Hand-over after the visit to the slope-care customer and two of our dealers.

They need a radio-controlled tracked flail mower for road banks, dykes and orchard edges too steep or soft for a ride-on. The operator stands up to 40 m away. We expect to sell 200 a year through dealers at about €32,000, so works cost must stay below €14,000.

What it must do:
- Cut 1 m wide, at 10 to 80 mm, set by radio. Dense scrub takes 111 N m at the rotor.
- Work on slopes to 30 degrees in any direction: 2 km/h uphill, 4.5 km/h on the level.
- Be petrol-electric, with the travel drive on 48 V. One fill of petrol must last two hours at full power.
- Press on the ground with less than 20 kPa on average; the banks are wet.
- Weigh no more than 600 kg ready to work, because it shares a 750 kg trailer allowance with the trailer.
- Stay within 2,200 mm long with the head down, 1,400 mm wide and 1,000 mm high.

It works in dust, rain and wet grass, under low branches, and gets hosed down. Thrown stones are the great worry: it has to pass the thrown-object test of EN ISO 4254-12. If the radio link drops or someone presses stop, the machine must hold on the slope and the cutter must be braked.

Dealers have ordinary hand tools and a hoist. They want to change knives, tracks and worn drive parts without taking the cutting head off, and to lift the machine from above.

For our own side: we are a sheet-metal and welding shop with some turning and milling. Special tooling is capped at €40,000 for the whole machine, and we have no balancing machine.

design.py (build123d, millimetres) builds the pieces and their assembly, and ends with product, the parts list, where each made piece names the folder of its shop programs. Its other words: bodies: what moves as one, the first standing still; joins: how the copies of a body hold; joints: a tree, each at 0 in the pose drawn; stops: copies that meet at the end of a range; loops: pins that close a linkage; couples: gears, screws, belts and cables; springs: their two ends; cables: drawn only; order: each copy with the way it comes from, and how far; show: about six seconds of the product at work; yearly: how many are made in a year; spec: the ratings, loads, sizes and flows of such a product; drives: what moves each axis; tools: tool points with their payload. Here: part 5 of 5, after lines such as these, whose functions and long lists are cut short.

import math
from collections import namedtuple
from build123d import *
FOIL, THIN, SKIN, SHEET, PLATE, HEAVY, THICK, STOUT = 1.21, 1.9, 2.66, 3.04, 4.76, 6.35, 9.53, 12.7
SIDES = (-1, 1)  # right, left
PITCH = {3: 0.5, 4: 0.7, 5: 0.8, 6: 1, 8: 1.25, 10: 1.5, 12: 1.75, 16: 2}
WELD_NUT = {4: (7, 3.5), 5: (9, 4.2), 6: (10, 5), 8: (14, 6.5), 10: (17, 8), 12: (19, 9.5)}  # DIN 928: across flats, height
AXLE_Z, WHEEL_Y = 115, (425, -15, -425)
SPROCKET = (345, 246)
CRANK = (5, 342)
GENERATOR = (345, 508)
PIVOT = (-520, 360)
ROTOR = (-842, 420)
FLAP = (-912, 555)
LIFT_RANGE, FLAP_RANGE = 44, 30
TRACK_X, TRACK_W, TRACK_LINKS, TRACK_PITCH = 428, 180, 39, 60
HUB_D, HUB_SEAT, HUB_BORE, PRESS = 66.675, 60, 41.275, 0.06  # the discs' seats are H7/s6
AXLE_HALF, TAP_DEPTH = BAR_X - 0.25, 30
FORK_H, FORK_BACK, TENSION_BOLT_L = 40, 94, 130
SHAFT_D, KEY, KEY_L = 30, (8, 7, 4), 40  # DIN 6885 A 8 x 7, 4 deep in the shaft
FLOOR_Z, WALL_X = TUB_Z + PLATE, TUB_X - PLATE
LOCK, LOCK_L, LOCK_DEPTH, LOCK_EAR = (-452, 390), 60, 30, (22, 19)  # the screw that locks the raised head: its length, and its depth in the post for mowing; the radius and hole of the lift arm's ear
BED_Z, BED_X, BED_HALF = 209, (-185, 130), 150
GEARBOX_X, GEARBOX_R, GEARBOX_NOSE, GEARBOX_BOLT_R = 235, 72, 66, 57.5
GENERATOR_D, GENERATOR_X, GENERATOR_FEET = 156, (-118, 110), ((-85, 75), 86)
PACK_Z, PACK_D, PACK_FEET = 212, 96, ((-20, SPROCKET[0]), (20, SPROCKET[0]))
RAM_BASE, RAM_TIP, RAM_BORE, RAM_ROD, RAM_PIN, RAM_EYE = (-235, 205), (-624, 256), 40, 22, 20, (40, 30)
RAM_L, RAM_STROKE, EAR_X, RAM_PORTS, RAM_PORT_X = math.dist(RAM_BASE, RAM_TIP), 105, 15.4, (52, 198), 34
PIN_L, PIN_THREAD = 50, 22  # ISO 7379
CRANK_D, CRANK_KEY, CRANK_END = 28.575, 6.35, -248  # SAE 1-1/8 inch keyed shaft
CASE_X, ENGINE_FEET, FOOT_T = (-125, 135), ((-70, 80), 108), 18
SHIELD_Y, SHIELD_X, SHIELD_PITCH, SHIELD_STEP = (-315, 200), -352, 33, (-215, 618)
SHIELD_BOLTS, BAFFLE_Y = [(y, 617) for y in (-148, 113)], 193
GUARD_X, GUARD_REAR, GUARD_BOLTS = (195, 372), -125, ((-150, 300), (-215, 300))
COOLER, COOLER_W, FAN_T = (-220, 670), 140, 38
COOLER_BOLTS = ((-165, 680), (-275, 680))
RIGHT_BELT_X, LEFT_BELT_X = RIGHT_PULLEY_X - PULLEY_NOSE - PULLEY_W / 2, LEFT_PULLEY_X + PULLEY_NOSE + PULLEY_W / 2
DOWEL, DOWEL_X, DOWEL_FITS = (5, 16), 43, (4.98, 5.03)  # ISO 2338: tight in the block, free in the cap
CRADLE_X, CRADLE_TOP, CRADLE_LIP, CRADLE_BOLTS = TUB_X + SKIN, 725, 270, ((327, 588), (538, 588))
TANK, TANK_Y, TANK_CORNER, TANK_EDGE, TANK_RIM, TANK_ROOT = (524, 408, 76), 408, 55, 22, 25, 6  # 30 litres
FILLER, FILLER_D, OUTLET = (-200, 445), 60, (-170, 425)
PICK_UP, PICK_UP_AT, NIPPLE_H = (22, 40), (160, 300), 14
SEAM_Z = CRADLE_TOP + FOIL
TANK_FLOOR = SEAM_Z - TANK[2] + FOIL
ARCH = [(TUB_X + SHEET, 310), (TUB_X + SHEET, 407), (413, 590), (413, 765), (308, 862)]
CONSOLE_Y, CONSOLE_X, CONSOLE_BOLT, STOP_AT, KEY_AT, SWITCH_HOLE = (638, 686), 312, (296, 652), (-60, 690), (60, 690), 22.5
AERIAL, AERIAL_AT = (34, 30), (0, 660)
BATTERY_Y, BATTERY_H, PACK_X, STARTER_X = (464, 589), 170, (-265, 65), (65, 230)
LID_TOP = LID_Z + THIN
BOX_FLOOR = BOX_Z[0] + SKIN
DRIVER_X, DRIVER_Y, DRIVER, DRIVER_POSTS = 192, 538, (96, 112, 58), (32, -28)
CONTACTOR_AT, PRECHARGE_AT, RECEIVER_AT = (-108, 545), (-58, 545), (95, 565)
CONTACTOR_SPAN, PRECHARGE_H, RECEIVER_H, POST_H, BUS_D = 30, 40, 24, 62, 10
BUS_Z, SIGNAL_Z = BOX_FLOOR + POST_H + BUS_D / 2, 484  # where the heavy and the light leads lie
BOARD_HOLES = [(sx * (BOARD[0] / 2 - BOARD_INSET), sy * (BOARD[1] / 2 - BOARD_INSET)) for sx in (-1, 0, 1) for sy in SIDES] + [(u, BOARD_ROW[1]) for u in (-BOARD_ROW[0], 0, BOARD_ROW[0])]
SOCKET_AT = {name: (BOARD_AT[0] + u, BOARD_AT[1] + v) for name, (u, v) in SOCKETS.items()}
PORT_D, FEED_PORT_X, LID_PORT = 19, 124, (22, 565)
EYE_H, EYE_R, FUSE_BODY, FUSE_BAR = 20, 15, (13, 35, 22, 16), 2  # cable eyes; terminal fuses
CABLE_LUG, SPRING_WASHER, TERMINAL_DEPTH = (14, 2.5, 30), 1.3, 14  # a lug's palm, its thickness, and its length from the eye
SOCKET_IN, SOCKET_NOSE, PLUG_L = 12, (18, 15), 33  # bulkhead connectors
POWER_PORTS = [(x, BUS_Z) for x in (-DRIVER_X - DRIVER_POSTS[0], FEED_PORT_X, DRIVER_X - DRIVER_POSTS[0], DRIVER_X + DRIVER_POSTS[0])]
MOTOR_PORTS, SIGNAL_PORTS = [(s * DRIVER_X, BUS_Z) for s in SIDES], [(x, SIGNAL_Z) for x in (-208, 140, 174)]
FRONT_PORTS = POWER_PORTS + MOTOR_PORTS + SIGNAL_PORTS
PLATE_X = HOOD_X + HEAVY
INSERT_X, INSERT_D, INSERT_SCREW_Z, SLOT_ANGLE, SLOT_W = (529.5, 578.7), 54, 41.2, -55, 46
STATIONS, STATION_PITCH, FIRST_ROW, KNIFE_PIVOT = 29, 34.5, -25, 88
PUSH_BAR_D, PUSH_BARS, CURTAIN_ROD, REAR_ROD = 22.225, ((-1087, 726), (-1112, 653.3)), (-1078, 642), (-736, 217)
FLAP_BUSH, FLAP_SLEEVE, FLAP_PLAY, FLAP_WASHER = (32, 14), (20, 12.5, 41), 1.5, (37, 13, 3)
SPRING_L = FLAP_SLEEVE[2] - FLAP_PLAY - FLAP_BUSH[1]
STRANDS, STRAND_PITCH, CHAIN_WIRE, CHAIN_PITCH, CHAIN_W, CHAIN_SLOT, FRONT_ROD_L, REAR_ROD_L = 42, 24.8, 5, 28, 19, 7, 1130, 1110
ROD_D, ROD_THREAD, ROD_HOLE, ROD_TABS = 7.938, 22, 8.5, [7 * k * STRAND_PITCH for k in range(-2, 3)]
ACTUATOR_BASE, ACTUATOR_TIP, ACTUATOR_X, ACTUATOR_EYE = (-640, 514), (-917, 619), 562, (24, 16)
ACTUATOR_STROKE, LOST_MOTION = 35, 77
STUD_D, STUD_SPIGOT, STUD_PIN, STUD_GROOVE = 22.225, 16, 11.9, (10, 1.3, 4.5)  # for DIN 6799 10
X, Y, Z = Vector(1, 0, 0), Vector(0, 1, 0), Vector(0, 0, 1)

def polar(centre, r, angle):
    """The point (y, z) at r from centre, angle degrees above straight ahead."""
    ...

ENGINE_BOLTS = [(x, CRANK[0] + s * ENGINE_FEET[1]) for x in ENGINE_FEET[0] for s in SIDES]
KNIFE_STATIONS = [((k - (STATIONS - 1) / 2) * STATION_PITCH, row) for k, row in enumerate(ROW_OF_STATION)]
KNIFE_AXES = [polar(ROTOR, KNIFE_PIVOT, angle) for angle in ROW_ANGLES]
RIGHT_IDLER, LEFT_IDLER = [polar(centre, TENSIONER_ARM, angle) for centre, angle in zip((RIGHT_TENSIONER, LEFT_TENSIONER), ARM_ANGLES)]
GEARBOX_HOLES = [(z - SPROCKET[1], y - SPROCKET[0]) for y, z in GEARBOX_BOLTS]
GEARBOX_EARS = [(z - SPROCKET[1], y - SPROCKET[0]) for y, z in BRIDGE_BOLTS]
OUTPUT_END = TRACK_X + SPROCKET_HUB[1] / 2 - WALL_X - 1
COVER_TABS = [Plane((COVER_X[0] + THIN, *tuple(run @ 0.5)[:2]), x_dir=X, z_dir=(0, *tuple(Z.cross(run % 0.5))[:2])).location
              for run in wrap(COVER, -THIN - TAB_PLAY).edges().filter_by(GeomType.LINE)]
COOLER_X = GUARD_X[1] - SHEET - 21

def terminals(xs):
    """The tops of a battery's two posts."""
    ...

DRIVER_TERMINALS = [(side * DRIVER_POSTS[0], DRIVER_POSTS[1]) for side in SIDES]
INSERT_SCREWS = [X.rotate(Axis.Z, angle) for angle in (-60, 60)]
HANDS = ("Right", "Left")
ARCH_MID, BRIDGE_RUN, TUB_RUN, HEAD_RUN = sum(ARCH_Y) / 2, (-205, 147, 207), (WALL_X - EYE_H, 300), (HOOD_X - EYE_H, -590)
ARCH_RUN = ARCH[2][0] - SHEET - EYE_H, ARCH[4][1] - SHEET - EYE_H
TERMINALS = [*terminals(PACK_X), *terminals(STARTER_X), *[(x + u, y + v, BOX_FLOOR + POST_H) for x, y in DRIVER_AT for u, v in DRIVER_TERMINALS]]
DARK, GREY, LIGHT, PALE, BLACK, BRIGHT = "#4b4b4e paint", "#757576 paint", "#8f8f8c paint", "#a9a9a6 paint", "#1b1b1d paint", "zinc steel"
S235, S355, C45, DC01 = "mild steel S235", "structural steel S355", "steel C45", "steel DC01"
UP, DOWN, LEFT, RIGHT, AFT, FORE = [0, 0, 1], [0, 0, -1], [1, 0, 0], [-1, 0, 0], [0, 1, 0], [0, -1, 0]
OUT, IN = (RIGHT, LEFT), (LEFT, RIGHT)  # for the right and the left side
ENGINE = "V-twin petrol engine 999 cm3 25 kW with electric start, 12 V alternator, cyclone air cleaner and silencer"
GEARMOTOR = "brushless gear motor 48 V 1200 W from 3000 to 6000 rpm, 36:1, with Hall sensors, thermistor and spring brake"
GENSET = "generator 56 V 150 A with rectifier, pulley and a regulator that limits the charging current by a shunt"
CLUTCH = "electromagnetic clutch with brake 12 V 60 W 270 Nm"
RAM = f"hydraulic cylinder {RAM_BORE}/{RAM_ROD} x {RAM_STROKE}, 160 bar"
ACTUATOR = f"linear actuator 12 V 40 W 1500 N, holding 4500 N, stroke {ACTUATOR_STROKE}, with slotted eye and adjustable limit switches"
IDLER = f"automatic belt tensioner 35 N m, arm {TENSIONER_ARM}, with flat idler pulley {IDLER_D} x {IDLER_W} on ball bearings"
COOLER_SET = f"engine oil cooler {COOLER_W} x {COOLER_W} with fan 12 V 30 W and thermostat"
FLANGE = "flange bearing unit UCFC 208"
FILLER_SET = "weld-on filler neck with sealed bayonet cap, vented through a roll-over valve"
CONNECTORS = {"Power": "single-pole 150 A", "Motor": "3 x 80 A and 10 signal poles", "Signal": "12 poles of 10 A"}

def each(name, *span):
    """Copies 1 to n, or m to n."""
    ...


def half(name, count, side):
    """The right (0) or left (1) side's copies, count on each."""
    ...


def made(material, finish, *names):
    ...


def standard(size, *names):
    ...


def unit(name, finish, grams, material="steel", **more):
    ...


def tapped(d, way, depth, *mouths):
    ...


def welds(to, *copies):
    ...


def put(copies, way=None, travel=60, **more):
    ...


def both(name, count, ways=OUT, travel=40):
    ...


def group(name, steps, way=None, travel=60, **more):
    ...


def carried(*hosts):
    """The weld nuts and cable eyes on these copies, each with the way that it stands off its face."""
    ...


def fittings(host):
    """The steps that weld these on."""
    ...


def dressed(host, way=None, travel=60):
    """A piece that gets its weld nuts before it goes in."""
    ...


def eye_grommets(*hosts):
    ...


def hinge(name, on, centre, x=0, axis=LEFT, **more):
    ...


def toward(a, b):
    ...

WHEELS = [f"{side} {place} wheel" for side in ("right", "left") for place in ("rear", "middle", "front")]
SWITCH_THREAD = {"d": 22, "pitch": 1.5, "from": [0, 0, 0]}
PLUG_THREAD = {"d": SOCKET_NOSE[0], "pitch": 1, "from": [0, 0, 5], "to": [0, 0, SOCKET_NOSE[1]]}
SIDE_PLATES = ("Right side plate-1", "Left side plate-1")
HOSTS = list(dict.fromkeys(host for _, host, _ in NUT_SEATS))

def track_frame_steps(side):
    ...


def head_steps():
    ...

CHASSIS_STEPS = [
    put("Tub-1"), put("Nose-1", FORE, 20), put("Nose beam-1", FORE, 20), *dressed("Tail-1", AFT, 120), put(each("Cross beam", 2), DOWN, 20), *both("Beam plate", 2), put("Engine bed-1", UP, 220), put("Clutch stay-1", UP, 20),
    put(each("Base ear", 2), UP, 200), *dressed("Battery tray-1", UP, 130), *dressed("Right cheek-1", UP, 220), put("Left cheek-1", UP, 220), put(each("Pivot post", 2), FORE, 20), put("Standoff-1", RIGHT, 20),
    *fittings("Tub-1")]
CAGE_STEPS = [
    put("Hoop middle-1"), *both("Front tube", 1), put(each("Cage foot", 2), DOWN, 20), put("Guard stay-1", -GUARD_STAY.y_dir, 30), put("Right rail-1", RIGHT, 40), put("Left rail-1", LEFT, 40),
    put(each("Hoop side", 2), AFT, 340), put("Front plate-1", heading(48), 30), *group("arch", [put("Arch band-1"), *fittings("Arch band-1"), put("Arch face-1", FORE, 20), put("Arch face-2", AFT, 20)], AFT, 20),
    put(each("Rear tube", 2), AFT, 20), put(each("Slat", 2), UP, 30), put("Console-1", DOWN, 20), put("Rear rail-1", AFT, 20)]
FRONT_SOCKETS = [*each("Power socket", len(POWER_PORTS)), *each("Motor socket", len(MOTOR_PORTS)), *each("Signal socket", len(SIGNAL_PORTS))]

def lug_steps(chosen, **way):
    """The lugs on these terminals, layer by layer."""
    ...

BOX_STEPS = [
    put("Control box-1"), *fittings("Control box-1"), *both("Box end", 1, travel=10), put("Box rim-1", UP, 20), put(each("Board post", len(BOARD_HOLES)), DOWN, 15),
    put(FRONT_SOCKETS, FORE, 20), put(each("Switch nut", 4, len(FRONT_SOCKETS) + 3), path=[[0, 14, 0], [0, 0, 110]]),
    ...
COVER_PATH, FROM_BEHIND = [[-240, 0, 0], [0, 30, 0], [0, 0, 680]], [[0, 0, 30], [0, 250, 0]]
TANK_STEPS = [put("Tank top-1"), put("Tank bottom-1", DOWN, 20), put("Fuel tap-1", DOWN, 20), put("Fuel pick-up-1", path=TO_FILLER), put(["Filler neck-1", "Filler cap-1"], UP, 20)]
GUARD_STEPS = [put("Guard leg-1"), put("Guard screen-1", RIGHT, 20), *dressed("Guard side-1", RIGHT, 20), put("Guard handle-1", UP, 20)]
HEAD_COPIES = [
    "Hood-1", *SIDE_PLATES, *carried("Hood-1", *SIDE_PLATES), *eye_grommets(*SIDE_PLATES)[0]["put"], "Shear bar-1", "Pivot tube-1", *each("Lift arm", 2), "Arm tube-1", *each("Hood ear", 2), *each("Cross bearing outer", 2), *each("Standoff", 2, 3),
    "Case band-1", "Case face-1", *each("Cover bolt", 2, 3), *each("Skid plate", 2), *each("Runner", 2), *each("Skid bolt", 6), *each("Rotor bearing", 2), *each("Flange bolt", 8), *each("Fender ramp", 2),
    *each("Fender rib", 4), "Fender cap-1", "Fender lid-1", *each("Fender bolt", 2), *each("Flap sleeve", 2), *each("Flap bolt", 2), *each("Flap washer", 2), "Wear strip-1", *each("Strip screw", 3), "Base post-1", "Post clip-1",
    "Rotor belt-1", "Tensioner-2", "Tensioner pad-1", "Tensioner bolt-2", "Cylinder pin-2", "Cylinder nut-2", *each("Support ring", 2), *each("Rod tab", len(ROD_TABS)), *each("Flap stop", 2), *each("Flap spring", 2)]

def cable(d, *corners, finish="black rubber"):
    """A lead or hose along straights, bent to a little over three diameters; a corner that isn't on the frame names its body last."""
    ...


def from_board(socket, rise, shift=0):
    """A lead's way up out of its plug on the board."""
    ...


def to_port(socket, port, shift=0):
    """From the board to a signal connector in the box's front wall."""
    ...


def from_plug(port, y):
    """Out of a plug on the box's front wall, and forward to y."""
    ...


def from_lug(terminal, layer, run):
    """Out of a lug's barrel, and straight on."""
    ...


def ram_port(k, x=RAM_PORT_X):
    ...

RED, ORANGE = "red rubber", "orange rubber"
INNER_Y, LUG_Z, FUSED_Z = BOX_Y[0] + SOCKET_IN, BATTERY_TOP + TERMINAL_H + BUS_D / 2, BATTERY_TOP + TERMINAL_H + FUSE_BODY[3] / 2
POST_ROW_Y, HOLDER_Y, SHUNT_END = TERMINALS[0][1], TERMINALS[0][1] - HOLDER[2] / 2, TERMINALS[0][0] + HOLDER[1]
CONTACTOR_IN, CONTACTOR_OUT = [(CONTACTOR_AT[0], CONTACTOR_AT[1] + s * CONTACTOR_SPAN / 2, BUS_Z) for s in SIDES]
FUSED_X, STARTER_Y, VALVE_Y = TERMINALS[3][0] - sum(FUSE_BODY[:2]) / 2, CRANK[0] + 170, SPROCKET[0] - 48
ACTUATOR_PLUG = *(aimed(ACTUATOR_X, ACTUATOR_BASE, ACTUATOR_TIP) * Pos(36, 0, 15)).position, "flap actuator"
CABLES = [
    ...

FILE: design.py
    cable(9, *from_lug(3, 0, 30), (BRIDGE_RUN[2], 380, LUG_Z), (BRIDGE_RUN[2], 250, LUG_Z), (158, 212, 362), (158, STARTER_Y, 362), finish=RED),
    cable(9, *from_lug(2, 0, 47), (BRIDGE_RUN[1], 245, LUG_Z), (142, 225, 335), (142, STARTER_Y, 335)),
    cable(4, *from_plug(SIGNAL_PORTS[2], 404), (FUSED_X - 3, 404, FUSED_Z), (FUSED_X, POST_ROW_Y - FUSE_BODY[2] / 2, FUSED_Z), finish=RED),
    cable(4, *from_plug(SIGNAL_PORTS[2], 404), (168, 404, 436), *from_lug(2, 2, 22)[::-1]),
    cable(4, *from_plug(SIGNAL_PORTS[1], 395), (275, 395, 462), (275, ARCH_MID, 436), (322, ARCH_MID, 450), (ARCH_RUN[0], ARCH_MID, 600), (ARCH_RUN[0], ARCH_MID, 755), (300, ARCH_MID, ARCH_RUN[1]),
          (0, ARCH_MID, ARCH_RUN[1]), (0, ARCH_MID, ARCH[4][1])),
    cable(4, *from_plug(SIGNAL_PORTS[1], 370), (140, 330, 442), (132, 220, 442), (132, 220, 240), (20, 255, 240), (20, VALVE_Y, 240)),
    cable(5, *from_plug(SIGNAL_PORTS[1], 385), (BRIDGE_RUN[1], 340, 442.5), (BRIDGE_RUN[1], 205, 442.5), (152, 205, 388), (152, STARTER_Y, 388)),
    cable(5, *from_plug(SIGNAL_PORTS[0], 404), (BRIDGE_RUN[0], 365, LUG_Z), (BRIDGE_RUN[0], 240, LUG_Z), (-200, 135, 288), (-170, 104, 288), (-170, *polar(CRANK, 72, 215))),
    cable(5, *from_plug(SIGNAL_PORTS[2], 402), (262, 380, 457), (262, 200, 457), (TUB_RUN[0], 145, TUB_RUN[1]), (TUB_RUN[0], -420, TUB_RUN[1]), (TUB_RUN[0], -440, 400), (330, -470, 440),
          (420, -545, 425, "lift"), (*HEAD_RUN, 445, "lift"), (*HEAD_RUN, 535, "lift"), (ACTUATOR_X + 36, HEAD_RUN[1], 535, "lift"), ACTUATOR_PLUG),
    *[cable(5, (LID_PORT[0] + 3 * side, LID_PORT[1], LID_TOP + PLUG_L), (LID_PORT[0] + 3 * side, LID_PORT[1], 625), (x, 628, 625), (x, 628, z), (x, CONSOLE_Y[1] - 38, z)) for side, (x, z) in zip(SIDES, (STOP_AT, KEY_AT))],
    cable(5, (*RECEIVER_AT, LID_TOP + RECEIVER_H), (*RECEIVER_AT, 616), (*AERIAL_AT, 616), (*AERIAL_AT, CRADLE_TOP + SKIN - 14)),
    cable(5, (COOLER_X - 32, COOLER[0] + COOLER_W / 2, COOLER[1]), (COOLER_X - 32, -30, COOLER[1]), (COOLER_X - 52, -20, 540), (CASE_X[1] + 52, -20, 540)),
    # inside the box
    cable(BUS_D, (FEED_PORT_X, INNER_Y, BUS_Z), (FEED_PORT_X, 502, BUS_Z), (-60, 502, BUS_Z), CONTACTOR_IN, finish=RED),
    cable(BUS_D, *from_lug(5, 0, 10), CONTACTOR_OUT, finish=RED),
    cable(BUS_D, *from_lug(6, 0, 24), (-75, 548, BUS_Z), CONTACTOR_OUT, finish=RED),
    cable(BUS_D, *from_lug(4, 1, 48), *from_lug(7, 1, 48)[::-1]),
    cable(BUS_D, from_lug(4, 0, 0)[0], (POWER_PORTS[0][0], INNER_Y, BUS_Z)),
    cable(6, from_lug(7, 0, 0)[0], (POWER_PORTS[3][0], INNER_Y, BUS_Z)),
    cable(6, (TERMINALS[6][0], TERMINALS[6][1] - FUSE_BODY[1], BUS_Z), (POWER_PORTS[2][0], INNER_Y, BUS_Z), finish=RED),
    *[cable(13, (x, DRIVER_Y + DRIVER_POSTS[1] - 10, z), (x, INNER_Y, z), finish=ORANGE) for x, z in MOTOR_PORTS],
    *[cable(4, (PRECHARGE_AT[0], y, BOX_FLOOR + PRECHARGE_H), (PRECHARGE_AT[0], y, 510), (x + 5, y, 510), finish=RED) for x, y, _ in (CONTACTOR_IN, CONTACTOR_OUT)],
    cable(4, (PRECHARGE_AT[0] - 15, PRECHARGE_AT[1], 478), (CONTACTOR_AT[0] + 23, CONTACTOR_AT[1], 478)),
    cable(4, *from_board("contactor", 478), (PRECHARGE_AT[0] + 15, 522, 478)),
    *[cable(4, *to_port(socket, port)) for socket, port in (("clutch", 0), ("beacon", 1), ("pump", 1), ("engine", 1), ("actuator", 2))],
    *[cable(4, *to_port("supply", 2, 2 * side), finish=colour) for side, colour in zip(SIDES, (RED, "black rubber"))],
    cable(4, *from_board("right driver", 478), (-110, 592, 478), (DRIVER[0] / 2 - DRIVER_X, 566, 478)),
    cable(4, *from_board("left driver", 478), (DRIVER_X - DRIVER[0] / 2, SOCKET_AT["left driver"][1], 478)),
    cable(6, *from_board("receiver", LID_TOP)),
    *[cable(5, from_board(socket, 0)[0], (LID_PORT[0] + 3 * side, LID_PORT[1], LID_TOP - SOCKET_IN)) for socket, side in zip(("stop", "key"), SIDES)],
    # hydraulic hoses, fuel lines and the oil cooler's hoses
    cable(11, ram_port(1), (144, -370, 222), (144, -230, 172), (144, 200, 172), (-15, 200, 172), (-15, VALVE_Y, 172)),
    cable(11, ram_port(0), ram_port(0, 112), (144, -175, 195), (144, 235, 195), (15, 235, 195), (15, VALVE_Y, 195)),
    cable(8, (OUTLET[0], OUTLET[1] - 28, SEAM_Z - TANK[2] - 24), (OUTLET[0], 320, SEAM_Z - TANK[2] - 24), (-40, 230, 605), (-40, CRANK[0] + 125, 605)),
    cable(8, (*OUTLET, TANK_FLOOR - FOIL + NIPPLE_H), (*OUTLET, TANK_FLOOR + 55), (-60, PICK_UP_AT[1], TANK_FLOOR + PICK_UP[0] / 2), (*PICK_UP_AT, TANK_FLOOR + PICK_UP[0] / 2)),
    cable(12, (COOLER_X, -135, 600), (COOLER_X, -85, 600), (260, -85, 560), (CASE_X[1] + 52, -85, 560)),
    cable(12, (COOLER_X, -135, 740), (COOLER_X, -60, 740), (COOLER_X - 20, -50, 540), (CASE_X[1] + 52, -50, 540)),
]

product = {
    "name": "Radio-controlled tracked flail mower",
    "yearly": 200,
    "pieces": {
        **made(S235, DARK, "Tub", "Nose", "Tail", "Cross beam", "Beam plate", "Right cheek", "Left cheek", "Pivot post", "Engine bed", "Clutch stay", "Base ear", "Battery tray", "Standoff", "Track rail",
               "Bridge", "Cowl", "Cowl end", "Cover band", "Cover face", "Cover tab", "Guard screen", "Guard side", "Guard leg", "Guard handle",
               "Right housing", "Left housing", "Rear door", "Right cradle", "Left cradle", "Control box", "Box lid", "Cable eye",
               "Hood", "Right side plate", "Left side plate", "Pivot tube", "Lift arm", "Arm tube", "Hood ear", "Case band", "Case face", "Right flap arm", "Left flap arm", "Flap bracket", "Flap sheet",
               "Push bar", "Flap bush", "Shear bar", "Skid plate", "Fender ramp", "Fender rib",
               "Nose beam", "Cover back", "Pulley hood", "Tensioner pad", "Box end", "Box rim", "Box ledge", "Rod tab", "Flap stop"),
        **made(S235, LIGHT, "Arch band", "Arch face", "Front tube", "Right rail", "Left rail", "Hoop side", "Hoop middle", "Rear tube", "Rear rail", "Front plate", "Console", "Cage foot", "Guard stay", "Tail bracket", "Tail bar"),
        **made(S235, BLACK, "Slat", "Belt guard", "Belt roof", "Balance weight", "Fender cap", "Fender lid"),
        **made(S235, BLACK, "Shield", "Shield end", "Shield baffle"),  # their paint is an exhaust paint for 600 C
        **made(S235, BRIGHT, "Tension fork", "Fork back", "Axle collar", "Axle shim", "End washer", "Battery strap", "Flap sleeve", "Lock sleeve", "Front rod", "Rear rod"),
        **made(S235, PALE, "Outer bar"),
        **made(S235, GREY, "Wheel hub", "Rail pad", "Rear tie", "Front tie", "Track ski", "Wear strip"),
        **made(S355, DARK, "Runner", "Base post", "Tip post"),
        **made(S355, BLACK, "Rotor tube", "Rotor disc", "Idle stub", "Drive stub", "Lug"),
        **made(C45, BRIGHT, "Axle", "Cross shaft", "Knife bush"),
        **made(DC01, DARK, "Cover cap"),
        **made(DC01, "#38393d paint", "Tank top", "Tank bottom"),
        **made(DC01, LIGHT, "Right panel", "Left panel"),
        **made("ductile iron", GREY, "Wheel disc"),
        **made("cast steel", GREY, "Sprocket"),
        **made("cast iron", BLACK, "Engine pulley", "Large pulley", "Small pulley"),
        **made("ductile iron", BLACK, "Pivot block", "Pivot cap"),
        **made("alloy steel 42CrMo4", BLACK, "Knife"),
        **made("spring steel", "blackened steel", "Flap spring"),
        **made("rubber EPDM", "black rubber", "Lid gasket"),
        **made("FR4", "green", "Control board"),
        # Screws that have no lock nut, but for the terminal screws, the head's locking screw and the shield's bolts, go in with medium thread locker.
        **standard("ISO4017 M6x10", "Strap bolt"),
        **standard("ISO4017 M6x12", "Cooler bolt", "Cradle bolt", "Tank bolt", "Console bolt", "Box bolt", "Door bolt", "Ear bolt"),
        **standard("ISO4017 M6x16", "Cowl bolt"),
        **standard("ISO4017 M8x16", "Tail bolt", "Housing bolt", "Guard bolt", "Cover bolt", "Cover top bolt"),
        **standard("ISO4017 M8x20", "Generator bolt", "Bridge bolt"),
        **standard("ISO4017 M10x16", "Arch bolt"),
        **standard("ISO4017 M10x18", "Fender bolt"),
        **standard("ISO4017 M10x20", "Gearbox bolt", "Pack bolt", "Foot bolt", "Skid bolt"),
        **standard("ISO4017 M10x25", "Engine bolt"),
        **standard("ISO4017 M10x35", "Rail bolt", "Knife bolt"),
        **standard("ISO4017 M12x25", "End bolt", "Flange bolt"),
        **standard("ISO4017 M12x30", "Axle bolt"),
        **standard("ISO4017 M12x45", "Tensioner bolt"),
        **standard("ISO4017 M12x60", "Flap bolt"),
        **standard(f"ISO4017 M16x{TENSION_BOLT_L}", "Tension bolt"),
        **standard(f"ISO4017 M16x{LOCK_L}", "Lock screw"),
        **standard("ISO4762 M12x75", "Block screw"),
        **standard("ISO4026 M8x8", "Ring screw"),
        **standard("ISO7380 M3x6", "Board screw"),
        **standard("ISO7380 M4x10", "Receiver screw"),
        "Panel screw": {"bought": "ISO7380 M5x8", "finish": BRIGHT},
        **standard("ISO7380 M5x10", "Lid screw", "Gear screw"),
        **standard("ISO7380 M5x12", "Beacon screw"),
        **standard("ISO7380 M6x12", "Strip screw"),
        "Arch screw": {"bought": "ISO7380 M6x12", "finish": BRIGHT},
        **standard("ISO7380 M8x16", "Tie bolt"),
        **standard("ISO7040 M8", "Rod nut"),
        **standard("ISO7040 M10", "Knife nut"),
        **standard("ISO7040 M16", "Cylinder nut"),
        **standard("ISO4035 M16", "Tension nut"),
        **standard("ISO7089 M8", "Tie shim"),
        **standard("ISO7089 M12", "Axle washer"),
        **standard(f"ISO2338 {DOWEL[0]}x{DOWEL[1]}", "Block dowel"),
        **standard(f"DIN6799 {STUD_GROOVE[0]}", "Post clip"),
        **standard("STANDOFF M3x10", "Board post"),
        "Flap washer": unit("large washer ISO 7093 M12", "blackened steel", 22),
        "Disc ring": unit(f"snap ring for shafts SW {HUB_SEAT}, zinc flake coated", BRIGHT, 5, "spring steel", flexible=True),
        "Support ring": unit("support ring DIN 988 S 50 x 62 x 3", "steel", 25),
        "Shield bolt": unit("serrated flange bolt DIN 6921 M6 x 12, zinc flake coated", BRIGHT, 6, threads=[{"male": True, "d": 6, "pitch": PITCH[6], "from": [0, 0, 0], "to": [0, 0, -12]}]),
        "Terminal screw": unit("hexagon screw M6 x 16 with captive spring washer", BRIGHT, 7, threads=[{"male": True, "d": 6, "pitch": PITCH[6], "from": [0, 0, 0], "to": [0, 0, SPRING_WASHER - 16]}]),
        **{f"Weld nut M{d}": unit(f"square weld nut DIN 928 M{d}", DARK, grams, threads=tapped(d, UP, WELD_NUT[d][1], (0, 0, 0))) for d, grams in zip(WELD_NUT, (1, 2, 3, 7, 13, 18))},
        "Cylinder pin": unit(f"shoulder screw ISO 7379 {RAM_PIN} x {PIN_L} M16", "blackened steel", 225, threads=[{"male": True, "d": 16, "pitch": PITCH[16], "from": [0, 0, -PIN_L], "to": [0, 0, -PIN_L - PIN_THREAD]}]),
        "Wheel bearing inner": unit("ball bearing 6204-2RS C3", "steel", 36),
        "Wheel bearing outer": unit("ball bearing 6204-2RS C3", "steel", 70),
        "Cross bearing inner": unit("ball bearing 6206-2RS C3", "steel", 70),
        "Cross bearing outer": unit("ball bearing 6206-2RS C3", "steel", 130),
        "Rotor bearing": unit(FLANGE, BLACK, 1600, "cast iron"),
        "Rotor bearing ring": unit(FLANGE, "steel", 390, threads=[thread for way in INSERT_SCREWS for thread in tapped(8, -way, 7, Z * INSERT_SCREW_Z + way * INSERT_D / 2)]),
        "Key": unit(f"parallel key DIN 6885 A {KEY[0]} x {KEY[1]} x {KEY_L}", "steel", 17),
        "Crank key": unit("parallel key 6.35 x 6.35 x 110", "steel", 34),
        "Grease nipple": unit("grease nipple DIN 71412 A M6", BRIGHT, 4, threads=[{"male": True, "d": 6, "pitch": 1, "from": [0, 0, 0], "to": [0, 0, -5]}]),
        "Track": unit(f"rubber track {TRACK_W} x {TRACK_PITCH} x {TRACK_LINKS} with steel cords and drive links", "black rubber", 17000, "rubber"),
        "Gearmotor": unit(GEARMOTOR, BLACK, 15700, "aluminium", threads=tapped(10, DOWN, 22, *[(*p, 0) for p in GEARBOX_HOLES]) + tapped(8, UP, 18, *[(*p, GEARBOX_X - WALL_X) for p in GEARBOX_EARS])),
        "Gearmotor shaft": unit(GEARMOTOR, "steel", 1300, threads=tapped(12, DOWN, TAP_DEPTH, (0, 0, OUTPUT_END))),
        "Generator": unit(GENSET, BLACK, 10700, "aluminium"),
        "Generator rotor": unit(GENSET, "blackened steel", 1300),
        "Power pack": unit("reversible hydraulic power pack 48 V 500 W, 1.3 l/min, 100 bar, with contactor, holding, relief and float valves", BLACK, 6500, threads=tapped(10, UP, 22, *[(*p, FLOOR_Z) for p in PACK_FEET])),
        "Lift cylinder": unit(RAM, BLACK, 1900),
        "Lift rod": unit(RAM, "chrome", 950),
        "Crankcase": unit(ENGINE, "aluminium", 32000, "aluminium", threads=tapped(10, UP, FOOT_T, *[(*p, BED_Z) for p in ENGINE_BOLTS])),
        "Engine top": unit(ENGINE, BLACK, 20000, "aluminium"),
        "Air cleaner": unit(ENGINE, "#26272a plastic", 1800, "PP"),
        "Cleaner band": unit(ENGINE, BRIGHT, 140),
        "Dipstick tube": unit(ENGINE, "black plastic", 45, "PA6"),
        "Oil cap": unit(ENGINE, "#e8a030 plastic", 15, "PA6"),
        "Silencer": unit(ENGINE, BLACK, 5500, threads=tapped(6, LEFT, 14, *[(SHIELD_X + THIN, *p) for p in SHIELD_BOLTS])),
        "Crankshaft": unit(ENGINE, "steel", 2100, threads=tapped(12, DOWN, TAP_DEPTH, (0, 0, CASE_X[0] - CRANK_END))),
        "Cooler fan": unit(COOLER_SET, "black plastic", 380, "PA6"),
        "Oil cooler": unit(COOLER_SET, BLACK, 700, "aluminium", threads=tapped(6, RIGHT, 14, *[(GUARD_X[1] - SHEET, *p) for p in COOLER_BOLTS])),
        "Clutch pulley": unit(CLUTCH, "steel", 4500),
        "Clutch field": unit(CLUTCH, BRIGHT, 1600),
        "Generator belt": unit("wedge belt XPB 1180", "black rubber", 200, "rubber"),
        "Main belt": unit("ribbed belt 12 PK 1605", "black rubber", 390, "rubber"),
        "Rotor belt": unit("ribbed belt 12 PK 1215", "black rubber", 290, "rubber"),
        "Tensioner": unit(IDLER, "aluminium", 850, "aluminium"),
        "Idler rim": unit(IDLER, BRIGHT, 480),
        "Filler neck": unit(FILLER_SET, "steel", 80),
        "Filler cap": unit(FILLER_SET, "#2f86c4 paint", 120, "aluminium"),
        "Fuel tap": unit("weld-on fuel tap with a hose nipple inside", "steel", 80),
        "Fuel pick-up": unit("weighted fuel pick-up with strainer", "brass", 80, "brass"),
        "Beacon": unit("LED warning beacon 12 V 3 W", "#f07818 plastic", 90, "PC"),
        "Stop button": unit("latching emergency stop button 22 mm, 10 A", "#c8201c plastic", 60, "PA6", threads=[{"male": True, **SWITCH_THREAD, "to": [0, 0, -14]}]),
        "Key switch": unit("key switch 22 mm, 20 A", "black plastic", 70, "PA6", threads=[{"male": True, **SWITCH_THREAD, "to": [0, 0, -14]}]),
        "Aerial": unit("through-hole aerial 2.4 GHz with coaxial lead", "black plastic", 45, "ABS", threads=[{"male": True, **SWITCH_THREAD, "to": [0, 0, -14]}]),
        **{f"{kind} socket": unit(f"sealed bulkhead socket M22, {poles}", "black plastic", 30, "PA6", threads=[{"male": True, **SWITCH_THREAD, "to": [0, 0, -SOCKET_IN]}, {"male": True, **PLUG_THREAD}]) for kind, poles in CONNECTORS.items()},
        **{f"{kind} plug": unit(f"sealed plug with screw ring and cord grip, {poles}", "black plastic", 30, "PA6", threads=[{"male": False, **PLUG_THREAD}]) for kind, poles in CONNECTORS.items()},
        "Switch nut": unit("panel nut M22 x 1.5", "black plastic", 4, "PA6", threads=[{"male": False, **SWITCH_THREAD, "to": [0, 0, 6]}]),
        "Drive battery": unit("LiFePO4 power battery 48 V 20 Ah, 100 A out, 60 A in, with protection board and thermistor", "black plastic", 10000, "ABS", threads=tapped(6, DOWN, TERMINAL_DEPTH, *terminals(PACK_X))),
        "Starter battery": unit("sealed lead battery 12 V 28 Ah", "black plastic", 8500, "ABS", threads=tapped(6, DOWN, TERMINAL_DEPTH, *terminals(STARTER_X))),
        "Motor driver": unit("brushless motor driver 48 V 80 A with Hall and thermistor inputs and brake output", "aluminium", 650, "aluminium", threads=tapped(6, DOWN, TERMINAL_DEPTH, *[(*post, POST_H) for post in DRIVER_TERMINALS])),

        "Contactor": unit("DC contactor 60 V 200 A, coil 12 V 6 W, with auxiliary contact", "black plastic", 400, "PA6"),
        "Precharge unit": unit("precharge unit 60 V with resistor 47 ohm 50 W, relay and coil output", "aluminium", 150, "aluminium"),
        "Main fuse": unit("double terminal fuse 58 V, 175 A and 125 A, in its covered holder", "black plastic", 150, "PA6"),
        "Charge shunt": unit("battery shunt 200 A 50 mV with three studs, in its covered holder", "black plastic", 150, "PA6"),
        "Cable lug": unit("insulated tube lug M6", "tin", 10, "copper"),
        "Terminal cap": unit("insulating cap for an M6 terminal", "black rubber", 3, "rubber"),
        "Terminal fuse": unit("terminal fuse 58 V 20 A on its bar", "black plastic", 30, "PA6"),
        "Receiver": unit("sealed radio receiver 2.4 GHz 12 V with safety relay and aerial socket", "black plastic", 120, "ABS"),
        "Grommet": unit(f"cable grommet {PORT_D - 4} x {PORT_D}", "black rubber", 4, "rubber"),
        "Front chain": unit(f"chain {CHAIN_WIRE} x {CHAIN_PITCH}, five links", BRIGHT, 65),
        "Rear chain": unit(f"chain {CHAIN_WIRE} x {CHAIN_PITCH}, three links", BRIGHT, 39),
        "Flap actuator": unit(ACTUATOR, "aluminium", 800, "aluminium"),
        "Actuator rod": unit(ACTUATOR, "chrome", 260),
    },
    "bodies": {
        "frame": ["Tub-1"],
        **{f"{side} track": [f"{name}-{k + 1}" for name in ("Gearmotor shaft", "Sprocket", "Key", "End washer", "End bolt")] for k, side in enumerate(("right", "left"))},
        **{wheel: [f"Wheel hub-{k + 1}", *half("Wheel disc", 2, k), *half("Disc ring", 2, k), *half("Wheel bearing outer", 2, k)] for k, wheel in enumerate(WHEELS)},
        "crank": ["Crankshaft-1", "Crank key-1", "Engine pulley-1", "Clutch pulley-1", "End washer-3", "End bolt-3"],
        "generator": ["Generator rotor-1"],
        "right idler": ["Idler rim-1"],
        "lift": HEAD_COPIES,
        "lift cylinder": ["Lift cylinder-1"],
        "lift rod": ["Lift rod-1"],
        "cross shaft": ["Cross shaft-1", *each("Cross bearing inner", 2), "Large pulley-1", "Small pulley-1", *each("Key", 3, 4), *each("End washer", 4, 5), *each("End bolt", 4, 5)],
        "left idler": ["Idler rim-2"],
        "rotor": ["Rotor tube-1", *each("Rotor disc", 2), "Idle stub-1", "Drive stub-1", *each("Rotor bearing ring", 2), *each("Ring screw", 4), "Large pulley-2", "Key-5", "End washer-6", "End bolt-6", *each("Lug", 2 * STATIONS),
                  *each("Balance weight", 4), *each("Knife bush", STATIONS), *each("Knife bolt", STATIONS), *each("Knife nut", STATIONS)],
        **{f"knife {k + 1}": [f"Knife-{k + 1}"] for k in range(2 * STATIONS)},
        "flap": ["Flap sheet-1", "Right flap arm-1", "Left flap arm-1", "Flap bracket-1", *each("Push bar", 2), *each("Flap bush", 2), "Tip post-1", "Post clip-2"],
        "flap actuator": ["Flap actuator-1"],
        "actuator rod": ["Actuator rod-1"],
        "front curtain": ["Front rod-1", *each("Rod nut", 2), *each("Front chain", STRANDS)],
        "rear curtain": ["Rear rod-1", *each("Rod nut", 3, 4), *each("Rear chain", STRANDS)],
    },
    "joins": [  # welds are MIG fillets; the tank's rim is a resistance seam, and the nuts are projection-welded
        *welds("Tub-1", "Nose-1", "Tail-1", *each("Cross beam", 2), "Engine bed-1", *each("Base ear", 2), "Battery tray-1", "Right cheek-1", "Left cheek-1"),
        *welds("Nose-1", "Nose beam-1", "Right cheek-1", "Left cheek-1"), *welds("Tub-1", "Nose beam-1"),
        *welds("Cross beam-1", "Beam plate-1", "Beam plate-3"), *welds("Cross beam-2", "Beam plate-2", "Beam plate-4"), *welds("Engine bed-1", "Clutch stay-1"),
        *welds("Right cheek-1", "Pivot post-1", "Standoff-1"), *welds("Left cheek-1", "Pivot post-2"), *welds("Tail bar-1", *each("Tail bracket", 2)),
        *[join for n in (1, 2) for join in (*welds(f"Rail pad-{2 * n - 1}", f"Rear tie-{n}"), *welds(f"Rail pad-{2 * n}", f"Front tie-{n}"), *welds(f"Tension fork-{n}", f"Fork back-{n}"))],
        *[join for n in (1, 2) for join in (*welds(f"Rear tie-{n}", f"Track ski-{2 * n - 1}"), *welds(f"Front tie-{n}", f"Track ski-{2 * n}"))],
        *[[host, copy, "weld"] for host in HOSTS for copy in carried(host)], *welds("Bridge-1", "Belt guard-1"), *welds("Front tube-2", "Guard stay-1"), *welds("Console-1", "Rear rail-1"),
        *[[f"{name}-{k + 1}", f"{host}-{k // 2 + 1}", "press"] for k in range(12) for name, host in (("Wheel disc", "Wheel hub"), ("Wheel bearing outer", "Wheel hub"))],
        *welds("Cover face-1", "Cover cap-1", *each("Cover tab", len(COVER_TABS))), *welds("Cowl-1", *each("Cowl end", 2)), *welds("Shield-1", "Shield end-1", "Shield baffle-1"),
        *welds("Cover back-1", "Cover band-1", "Pulley hood-1"), *welds("Belt guard-1", "Belt roof-1"),
        *welds("Guard screen-1", "Guard leg-1", "Guard side-1", "Guard handle-1"),
        *welds("Tank top-1", "Tank bottom-1", "Filler neck-1"), *welds("Tank bottom-1", "Fuel tap-1"), ["Fuel pick-up-1", "Tank bottom-1", "rests"],
        *welds("Arch band-1", *each("Arch face", 2)), *welds("Arch face-1", *each("Front tube", 2), "Right rail-1", "Left rail-1"), *welds("Arch face-2", *each("Rear tube", 2), "Rear rail-1"),
        *[join for n, rail in ((1, "Right rail-1"), (2, "Left rail-1")) for join in (*welds(f"Front tube-{n}", rail, f"Hoop side-{n}", "Hoop middle-1", "Front plate-1", f"Cage foot-{n}"), *welds(rail, f"Hoop side-{n}"), *welds(f"Rear tube-{n}", *each("Slat", 2), "Console-1"))],
        *[[post, "Control box-1", "press"] for post in each("Board post", len(BOARD_HOLES))], *[[f"Terminal cap-{n}", f"Terminal screw-{n}", "press"] for n in range(1, 5)],
        *welds("Control box-1", *each("Box end", 2), "Box rim-1"), *welds("Box rim-1", *each("Box end", 2)), *[[f"Box ledge-{k + 1}", f"{hand} housing-1", "weld"] for k, hand in enumerate(HANDS)],
        *welds("Hood-1", *each("Rod tab", len(ROD_TABS))), *[[f"Flap stop-{k + 1}", plate, "weld"] for k, plate in enumerate(SIDE_PLATES)],
        *welds("Hood-1", *SIDE_PLATES, "Shear bar-1", *each("Lift arm", 2), *each("Hood ear", 2)), *welds("Pivot tube-1", "Left side plate-1", *each("Lift arm", 2), *each("Hood ear", 2)),
        *welds("Arm tube-1", *each("Lift arm", 2)), *welds("Left side plate-1", *each("Standoff", 2, 3), "Base post-1", "Tensioner pad-1"), *welds("Case face-1", "Case band-1"),
        *[[f"Runner-{n}", f"Skid plate-{n}", "weld"] for n in (1, 2)], *welds("Fender cap-1", "Fender lid-1", *each("Fender rib", 4)), *welds("Fender ramp-1", *each("Fender rib", 2)), *welds("Fender ramp-2", *each("Fender rib", 3, 4)),
        *[[ring, "Cross shaft-1", "press"] for ring in each("Cross bearing inner", 2)], *[[f"Block dowel-{k + 1}", f"Pivot block-{k // 2 + 1}", "press"] for k in range(4)],
        *welds("Rotor tube-1", *each("Rotor disc", 2), *each("Lug", 2 * STATIONS), *each("Balance weight", 4)), *welds("Rotor disc-1", "Idle stub-1"), *welds("Rotor disc-2", "Drive stub-1"),
        *welds("Flap sheet-1", "Right flap arm-1", "Left flap arm-1", "Flap bracket-1"), *[join for bar in each("Push bar", 2) for join in welds(bar, "Right flap arm-1", "Left flap arm-1", "Flap bracket-1")],
        *welds("Right flap arm-1", "Flap bush-1"), *welds("Left flap arm-1", "Flap bush-2", "Tip post-1"),
        *[[strand, f"{end} rod-1", "linked"] for end in ("Front", "Rear") for strand in each(f"{end} chain", STRANDS)],
    ],
    "joints": [
        *[hinge(f"{name} track", "frame", SPROCKET, side * TRACK_X) for name, side in zip(("right", "left"), SIDES)],
        *[hinge(wheel, "frame", (WHEEL_Y[k % 3], AXLE_Z), SIDES[k // 3] * TRACK_X) for k, wheel in enumerate(WHEELS)],
        hinge("crank", "frame", CRANK, CASE_X[0], RIGHT),
        hinge("generator", "frame", GENERATOR, GENERATOR_X[0], RIGHT),
        hinge("right idler", "frame", RIGHT_IDLER, RIGHT_BELT_X, RIGHT),
        hinge("lift", "frame", PIVOT, axis=RIGHT, range=[-LIFT_RANGE, 0]),
        hinge("lift cylinder", "frame", RAM_BASE, range=[-2, 10]),
        {"name": "lift rod", "type": "slide", "on": "lift cylinder", "moves": "lift rod", "at": [0, *RAM_TIP], "axis": toward(RAM_BASE, RAM_TIP), "range": [-RAM_STROKE, 0]},
        hinge("cross shaft", "lift", PIVOT, axis=RIGHT),
        hinge("left idler", "lift", LEFT_IDLER, LEFT_BELT_X, RIGHT),
        hinge("rotor", "lift", ROTOR, axis=RIGHT),
        *[hinge(f"knife {2 * k + n}", "rotor", KNIFE_AXES[row], x, slack=True) for k, (x, row) in enumerate(KNIFE_STATIONS) for n in (1, 2)],
        hinge("flap", "lift", FLAP, axis=RIGHT, range=[0, FLAP_RANGE]),
        hinge("flap actuator", "lift", ACTUATOR_BASE, ACTUATOR_X, range=[-3, 3]),
        {"name": "actuator rod", "type": "slide", "on": "flap actuator", "moves": "actuator rod", "at": [ACTUATOR_X, *ACTUATOR_TIP], "axis": toward(ACTUATOR_BASE, ACTUATOR_TIP), "range": [-ACTUATOR_STROKE, 0]},
        hinge("front curtain", "flap", CURTAIN_ROD, axis=RIGHT, slack=True),
        hinge("rear curtain", "lift", REAR_ROD, axis=RIGHT, slack=True),
    ],
    "stops": [{"joint": "flap", "at": 0, "between": ["Right flap arm-1", "Flap stop-1"]}],
    "springs": [{"copy": f"Flap spring-{k + 1}", "from": ["flap", [side * (PLATE_X + FLAP_SLEEVE[2] - SPRING_L), *FLAP]], "to": ["lift", [side * (PLATE_X + FLAP_SLEEVE[2]), *FLAP]]} for k, side in enumerate(SIDES)],
    "loops": [
        {"between": ["lift rod", "lift"], "at": [0, *RAM_TIP], "axis": LEFT},
        {"between": ["actuator rod", "flap"], "at": [ACTUATOR_X, *ACTUATOR_TIP], "axis": LEFT},  # the flap's weight keeps the post at the end of its slot
    ],
    "couples": [
        *[{"follows": wheel, "drive": wheel.split()[0] + " track", "between": [f"Wheel disc-{2 * k + 1}", f"Sprocket-{k // 3 + 1}"], "belt": f"Track-{k // 3 + 1}"} for k, wheel in enumerate(WHEELS)],
        {"follows": "generator", "drive": "crank", "between": ["Generator rotor-1", "Engine pulley-1"], "belt": "Generator belt-1"},
        {"follows": "cross shaft", "drive": "crank", "between": ["Large pulley-1", "Clutch pulley-1"], "belt": "Main belt-1"},
        {"follows": "right idler", "drive": "crank", "between": ["Idler rim-1", "Clutch pulley-1"], "belt": "Main belt-1", "crossed": True},
        {"follows": "rotor", "drive": "cross shaft", "between": ["Large pulley-2", "Small pulley-1"], "belt": "Rotor belt-1"},
        {"follows": "left idler", "drive": "cross shaft", "between": ["Idler rim-2", "Small pulley-1"], "belt": "Rotor belt-1", "crossed": True},
    ],
    "drives": [
        # 1200 W at 3000 rpm, through 36:1 at 95%, gives 131 N m: enough for a slope of 30 degrees with a full tank (122 N m) at 2.4 km/h. At 4.7 km/h, on the level, it gives half.
        *[{"joint": f"{side} track", "by": [f"Gearmotor-{k + 1}", f"Gearmotor shaft-{k + 1}"], "rated": 131, "peak": 196, "speed": 970, "brake": True} for k, side in enumerate(("right", "left"))],
        {"joint": "crank", "by": ["Crankcase-1", "Crankshaft-1"], "rated": 66, "peak": 72, "speed": 21600},
        {"joint": "lift", "by": ["Lift cylinder-1", "Lift rod-1"], "rated": 900, "peak": 1450, "speed": 7, "brake": True},  # the power pack's holding valve is its brake
        {"joint": "flap", "by": ["Flap actuator-1", "Actuator rod-1"], "rated": 68, "peak": 87, "speed": 10, "brake": True},  # the actuator's self-locking screw is its brake
    ],
    "cables": CABLES,
    "tools": [{"on": "Rotor tube-1", "at": [0, *ROTOR], "payload_kg": 0}],
    "order": [
        # Belts and tracks are endless: they are laid over their wheels with tensioner, generator or front axle let off, not wound
        *group("chassis", CHASSIS_STEPS), *eye_grommets("Tub-1"),
        *[step for side in (0, 1) for step in (put([f"Gearmotor-{side + 1}", f"Gearmotor shaft-{side + 1}"], path=[[-SIDES[side] * 145, 0, 0], [0, 0, 220]]), put(half("Gearbox bolt", 4, side), OUT[side], 30))],
        put("Power pack-1", path=[[0, 0, 1], [0, -130, 0], [0, 0, 220]]), put(each("Pack bolt", 2), DOWN, 30),
        *group("bridge", [put("Bridge-1"), *fittings("Bridge-1"), *group("belt guard", [put("Belt guard-1"), *fittings("Belt guard-1"), put("Belt roof-1", LEFT, 20)], UP, 120)], UP, 120), *eye_grommets("Bridge-1"),
        *[put(f"Bridge bolt-{2 * k + n + 1}", path=[[-side * 25, 0, 0], [0, end * 40, 0], [0, 0, 280]]) for k, side in enumerate(SIDES) for n, end in enumerate(SIDES)],
        put(["Generator-1", "Generator rotor-1"], UP, 200), put(each("Generator bolt", 4), UP, 25),
        put(["Lift cylinder-1", "Lift rod-1"], UP, 330), put("Cylinder pin-1", RIGHT, 75), put("Cylinder nut-1", LEFT, 35),
        put(["Crankcase-1", "Engine top-1", "Air cleaner-1", "Cleaner band-1", "Dipstick tube-1", "Oil cap-1", "Silencer-1", "Crankshaft-1"], UP, 400), put(each("Engine bolt", 4), DOWN, 90),
        put("Crank key-1", UP, 10), put("Engine pulley-1", RIGHT, 122), put("Generator belt-1", in_place="wound"), put(["Clutch pulley-1", "Clutch field-1"], path=[[-95, 0, 0], [0, 0, 20], [-200, 0, 0]]),
        put("End washer-3", RIGHT, 10), put("End bolt-3", RIGHT, 30),
        *group("shield", [put("Shield-1"), put("Shield end-1", FORE, 20), put("Shield baffle-1", AFT, 20)], RIGHT, 220), put(each("Shield bolt", 2), RIGHT, 20),
        *group("cowl", [put("Cowl-1"), *dressed("Cowl end-1", RIGHT, 40), *dressed("Cowl end-2", LEFT, 40)], UP, 300), *both("Cowl bolt", 2, travel=20),
        put("Lock sleeve-1", LEFT, 40), put("Lock screw-1", LEFT, 70),
        put(each("Pivot block", 2), FORE, 20), put(each("Block dowel", 4), FORE, 20), *group("head", head_steps(), FORE, 400), put(each("Pivot cap", 2), path=[[0, -38, 0], [0, 0, 200]]),
        *[put(f"Block screw-{2 * k + n + 1}", path=[[0, -76, 0], *away]) for k in (0, 1) for n, away in enumerate(([[0, 0, -290]], [[0, 0, 25], [0, 35, 0], [0, 0, 425]]))],
        put(each("Grease nipple", 2), path=[[0, -8, 0], [0, 0, 250]]),
        put("Cylinder pin-2", RIGHT, 75), put("Cylinder nut-2", LEFT, 35),
        *group("cover shell", [put("Cover back-1"), put("Cover band-1", RIGHT, 20), put("Pulley hood-1", LEFT, 20)], path=COVER_PATH), put(each("Cover top bolt", 2), UP, 20), put("Ear bolt-1", RIGHT, 20),
        put(["Tensioner-1", "Idler rim-1"], RIGHT, 130), put("Tensioner bolt-1", RIGHT, 130),
        put("Large pulley-1", RIGHT, 90), put("End washer-4", RIGHT, 10), put("End bolt-4", RIGHT, 30), put("Main belt-1", in_place="wound"),
        *group("belt cover", [put("Cover face-1"), put(each("Cover tab", len(COVER_TABS)), LEFT, 20), put("Cover cap-1", RIGHT, 20)], path=COVER_PATH), put("Cover bolt-1", RIGHT, 20),
        *[step for k, hand in enumerate(HANDS) for step in group(f"{hand} wall", [put(f"{hand} housing-1"), *fittings(f"{hand} housing-1"), put(f"Box ledge-{k + 1}", IN[k], 20)], UP, 300)],
        *both("Housing bolt", 1), put(each("Housing bolt", 3, 4), AFT, 30),
        *[step for hand, way in zip(HANDS, OUT) for step in dressed(f"{hand} cradle-1", way, 60)], *both("Cradle bolt", 2),
        *group("tank", TANK_STEPS, UP, 150), put(each("Tank bolt", 4), UP, 20),
        *group("guard", [*group("guard shell", GUARD_STEPS), put(["Oil cooler-1", "Cooler fan-1"], AFT, 170), put(each("Cooler bolt", 2), LEFT, 20)], LEFT, 200), put(each("Guard bolt", 2), LEFT, 20),
        *group("cage", [*group("cage frame", CAGE_STEPS), *eye_grommets("Arch band-1")], UP, 600), *both("Arch bolt", 1), *both("Arch screw", 1), put("Guard bolt-3", RIGHT, 20),
        *[put(f"Foot bolt-{k + 1}", path=[[0, 0, 50], [side * 500, 0, 0]]) for k, side in enumerate(SIDES)], put(each("Console bolt", 2), UP, 25),
        put("Beacon-1", UP, 20), put(each("Beacon screw", 2), UP, 20),
        put(["Stop button-1", "Key switch-1"], AFT, 45), put(each("Switch nut", 2), FORE, 38), put("Aerial-1", UP, 20), put("Switch nut-3", DOWN, 20),
        *group("tail bar", [put("Tail bar-1"), *both("Tail bracket", 1, travel=170)], AFT, 80), *both("Tail bolt", 2),
        *[put(f"{name} battery-1", path=[[0, 0, 112], [0, 250, 0]]) for name in ("Drive", "Starter")],
        put("Battery strap-1", path=[[0, 0, 172], [17.5, 0, 0], [0, 200, 0]]), put(each("Strap bolt", 2), path=[[0, 0, 200], [17.5, 0, 0], [0, 200, 0]]),
        put(["Charge shunt-1", "Main fuse-1", "Terminal fuse-1"], path=FROM_BEHIND), *lug_steps(range(4), path=FROM_BEHIND), put(each("Terminal screw", 4), path=FROM_BEHIND), put(each("Terminal cap", 4), path=FROM_BEHIND),
        *group("control box", BOX_STEPS, AFT, 270), put(each("Door bolt", 4), AFT, 20),
        *[put([name.replace("socket", "plug") for name, (x, _) in zip(FRONT_SOCKETS, FRONT_PORTS) if x * side > 0], path=[[0, -14, 0], [0, 0, -20], [side * 420, 0, 0]]) for side in SIDES],
        put(f"Signal plug-{len(SIGNAL_PORTS) + 1}", path=[[0, 0, 35], [0, 80, 0], [0, 0, -60], [0, 150, 0]]),
        put("Right panel-1", RIGHT, 20), put("Left panel-1", LEFT, 20), *both("Panel screw", 4),
        put(each("Key", 2), UP, 10), *both("Sprocket", 1, travel=60), *both("End washer", 1), *both("End bolt", 1),
        *track_frame_steps(0), *track_frame_steps(1),
    ],
    "show": [
        {"move": {"lift": -34, "flap": 22, "front curtain": 12, "rear curtain": 34}, "seconds": 1.5},
        {"move": {"crank": 1800, "right track": 720, "left track": 720}, "seconds": 3, "steady": True},
        {"move": {"lift": 0, "flap": 0, "front curtain": 0, "rear curtain": 0}, "seconds": 1.5},
    ],
    "spec": {"grams": 505000, "size": [1260, None, 910], "volts": 48,
             "flows": [{"of": "petrol", "bar": 0, "in": [*FILLER, SEAM_Z + TANK[2]], "out": [OUTLET[0], OUTLET[1] - 26, SEAM_Z - TANK[2] - 24], "bore": 4}],
             "loads": [{"joint": "rotor", "newton_metres": 111}, *[{"joint": f"{side} track", "newton_metres": 122} for side in ("right", "left")]]},
}
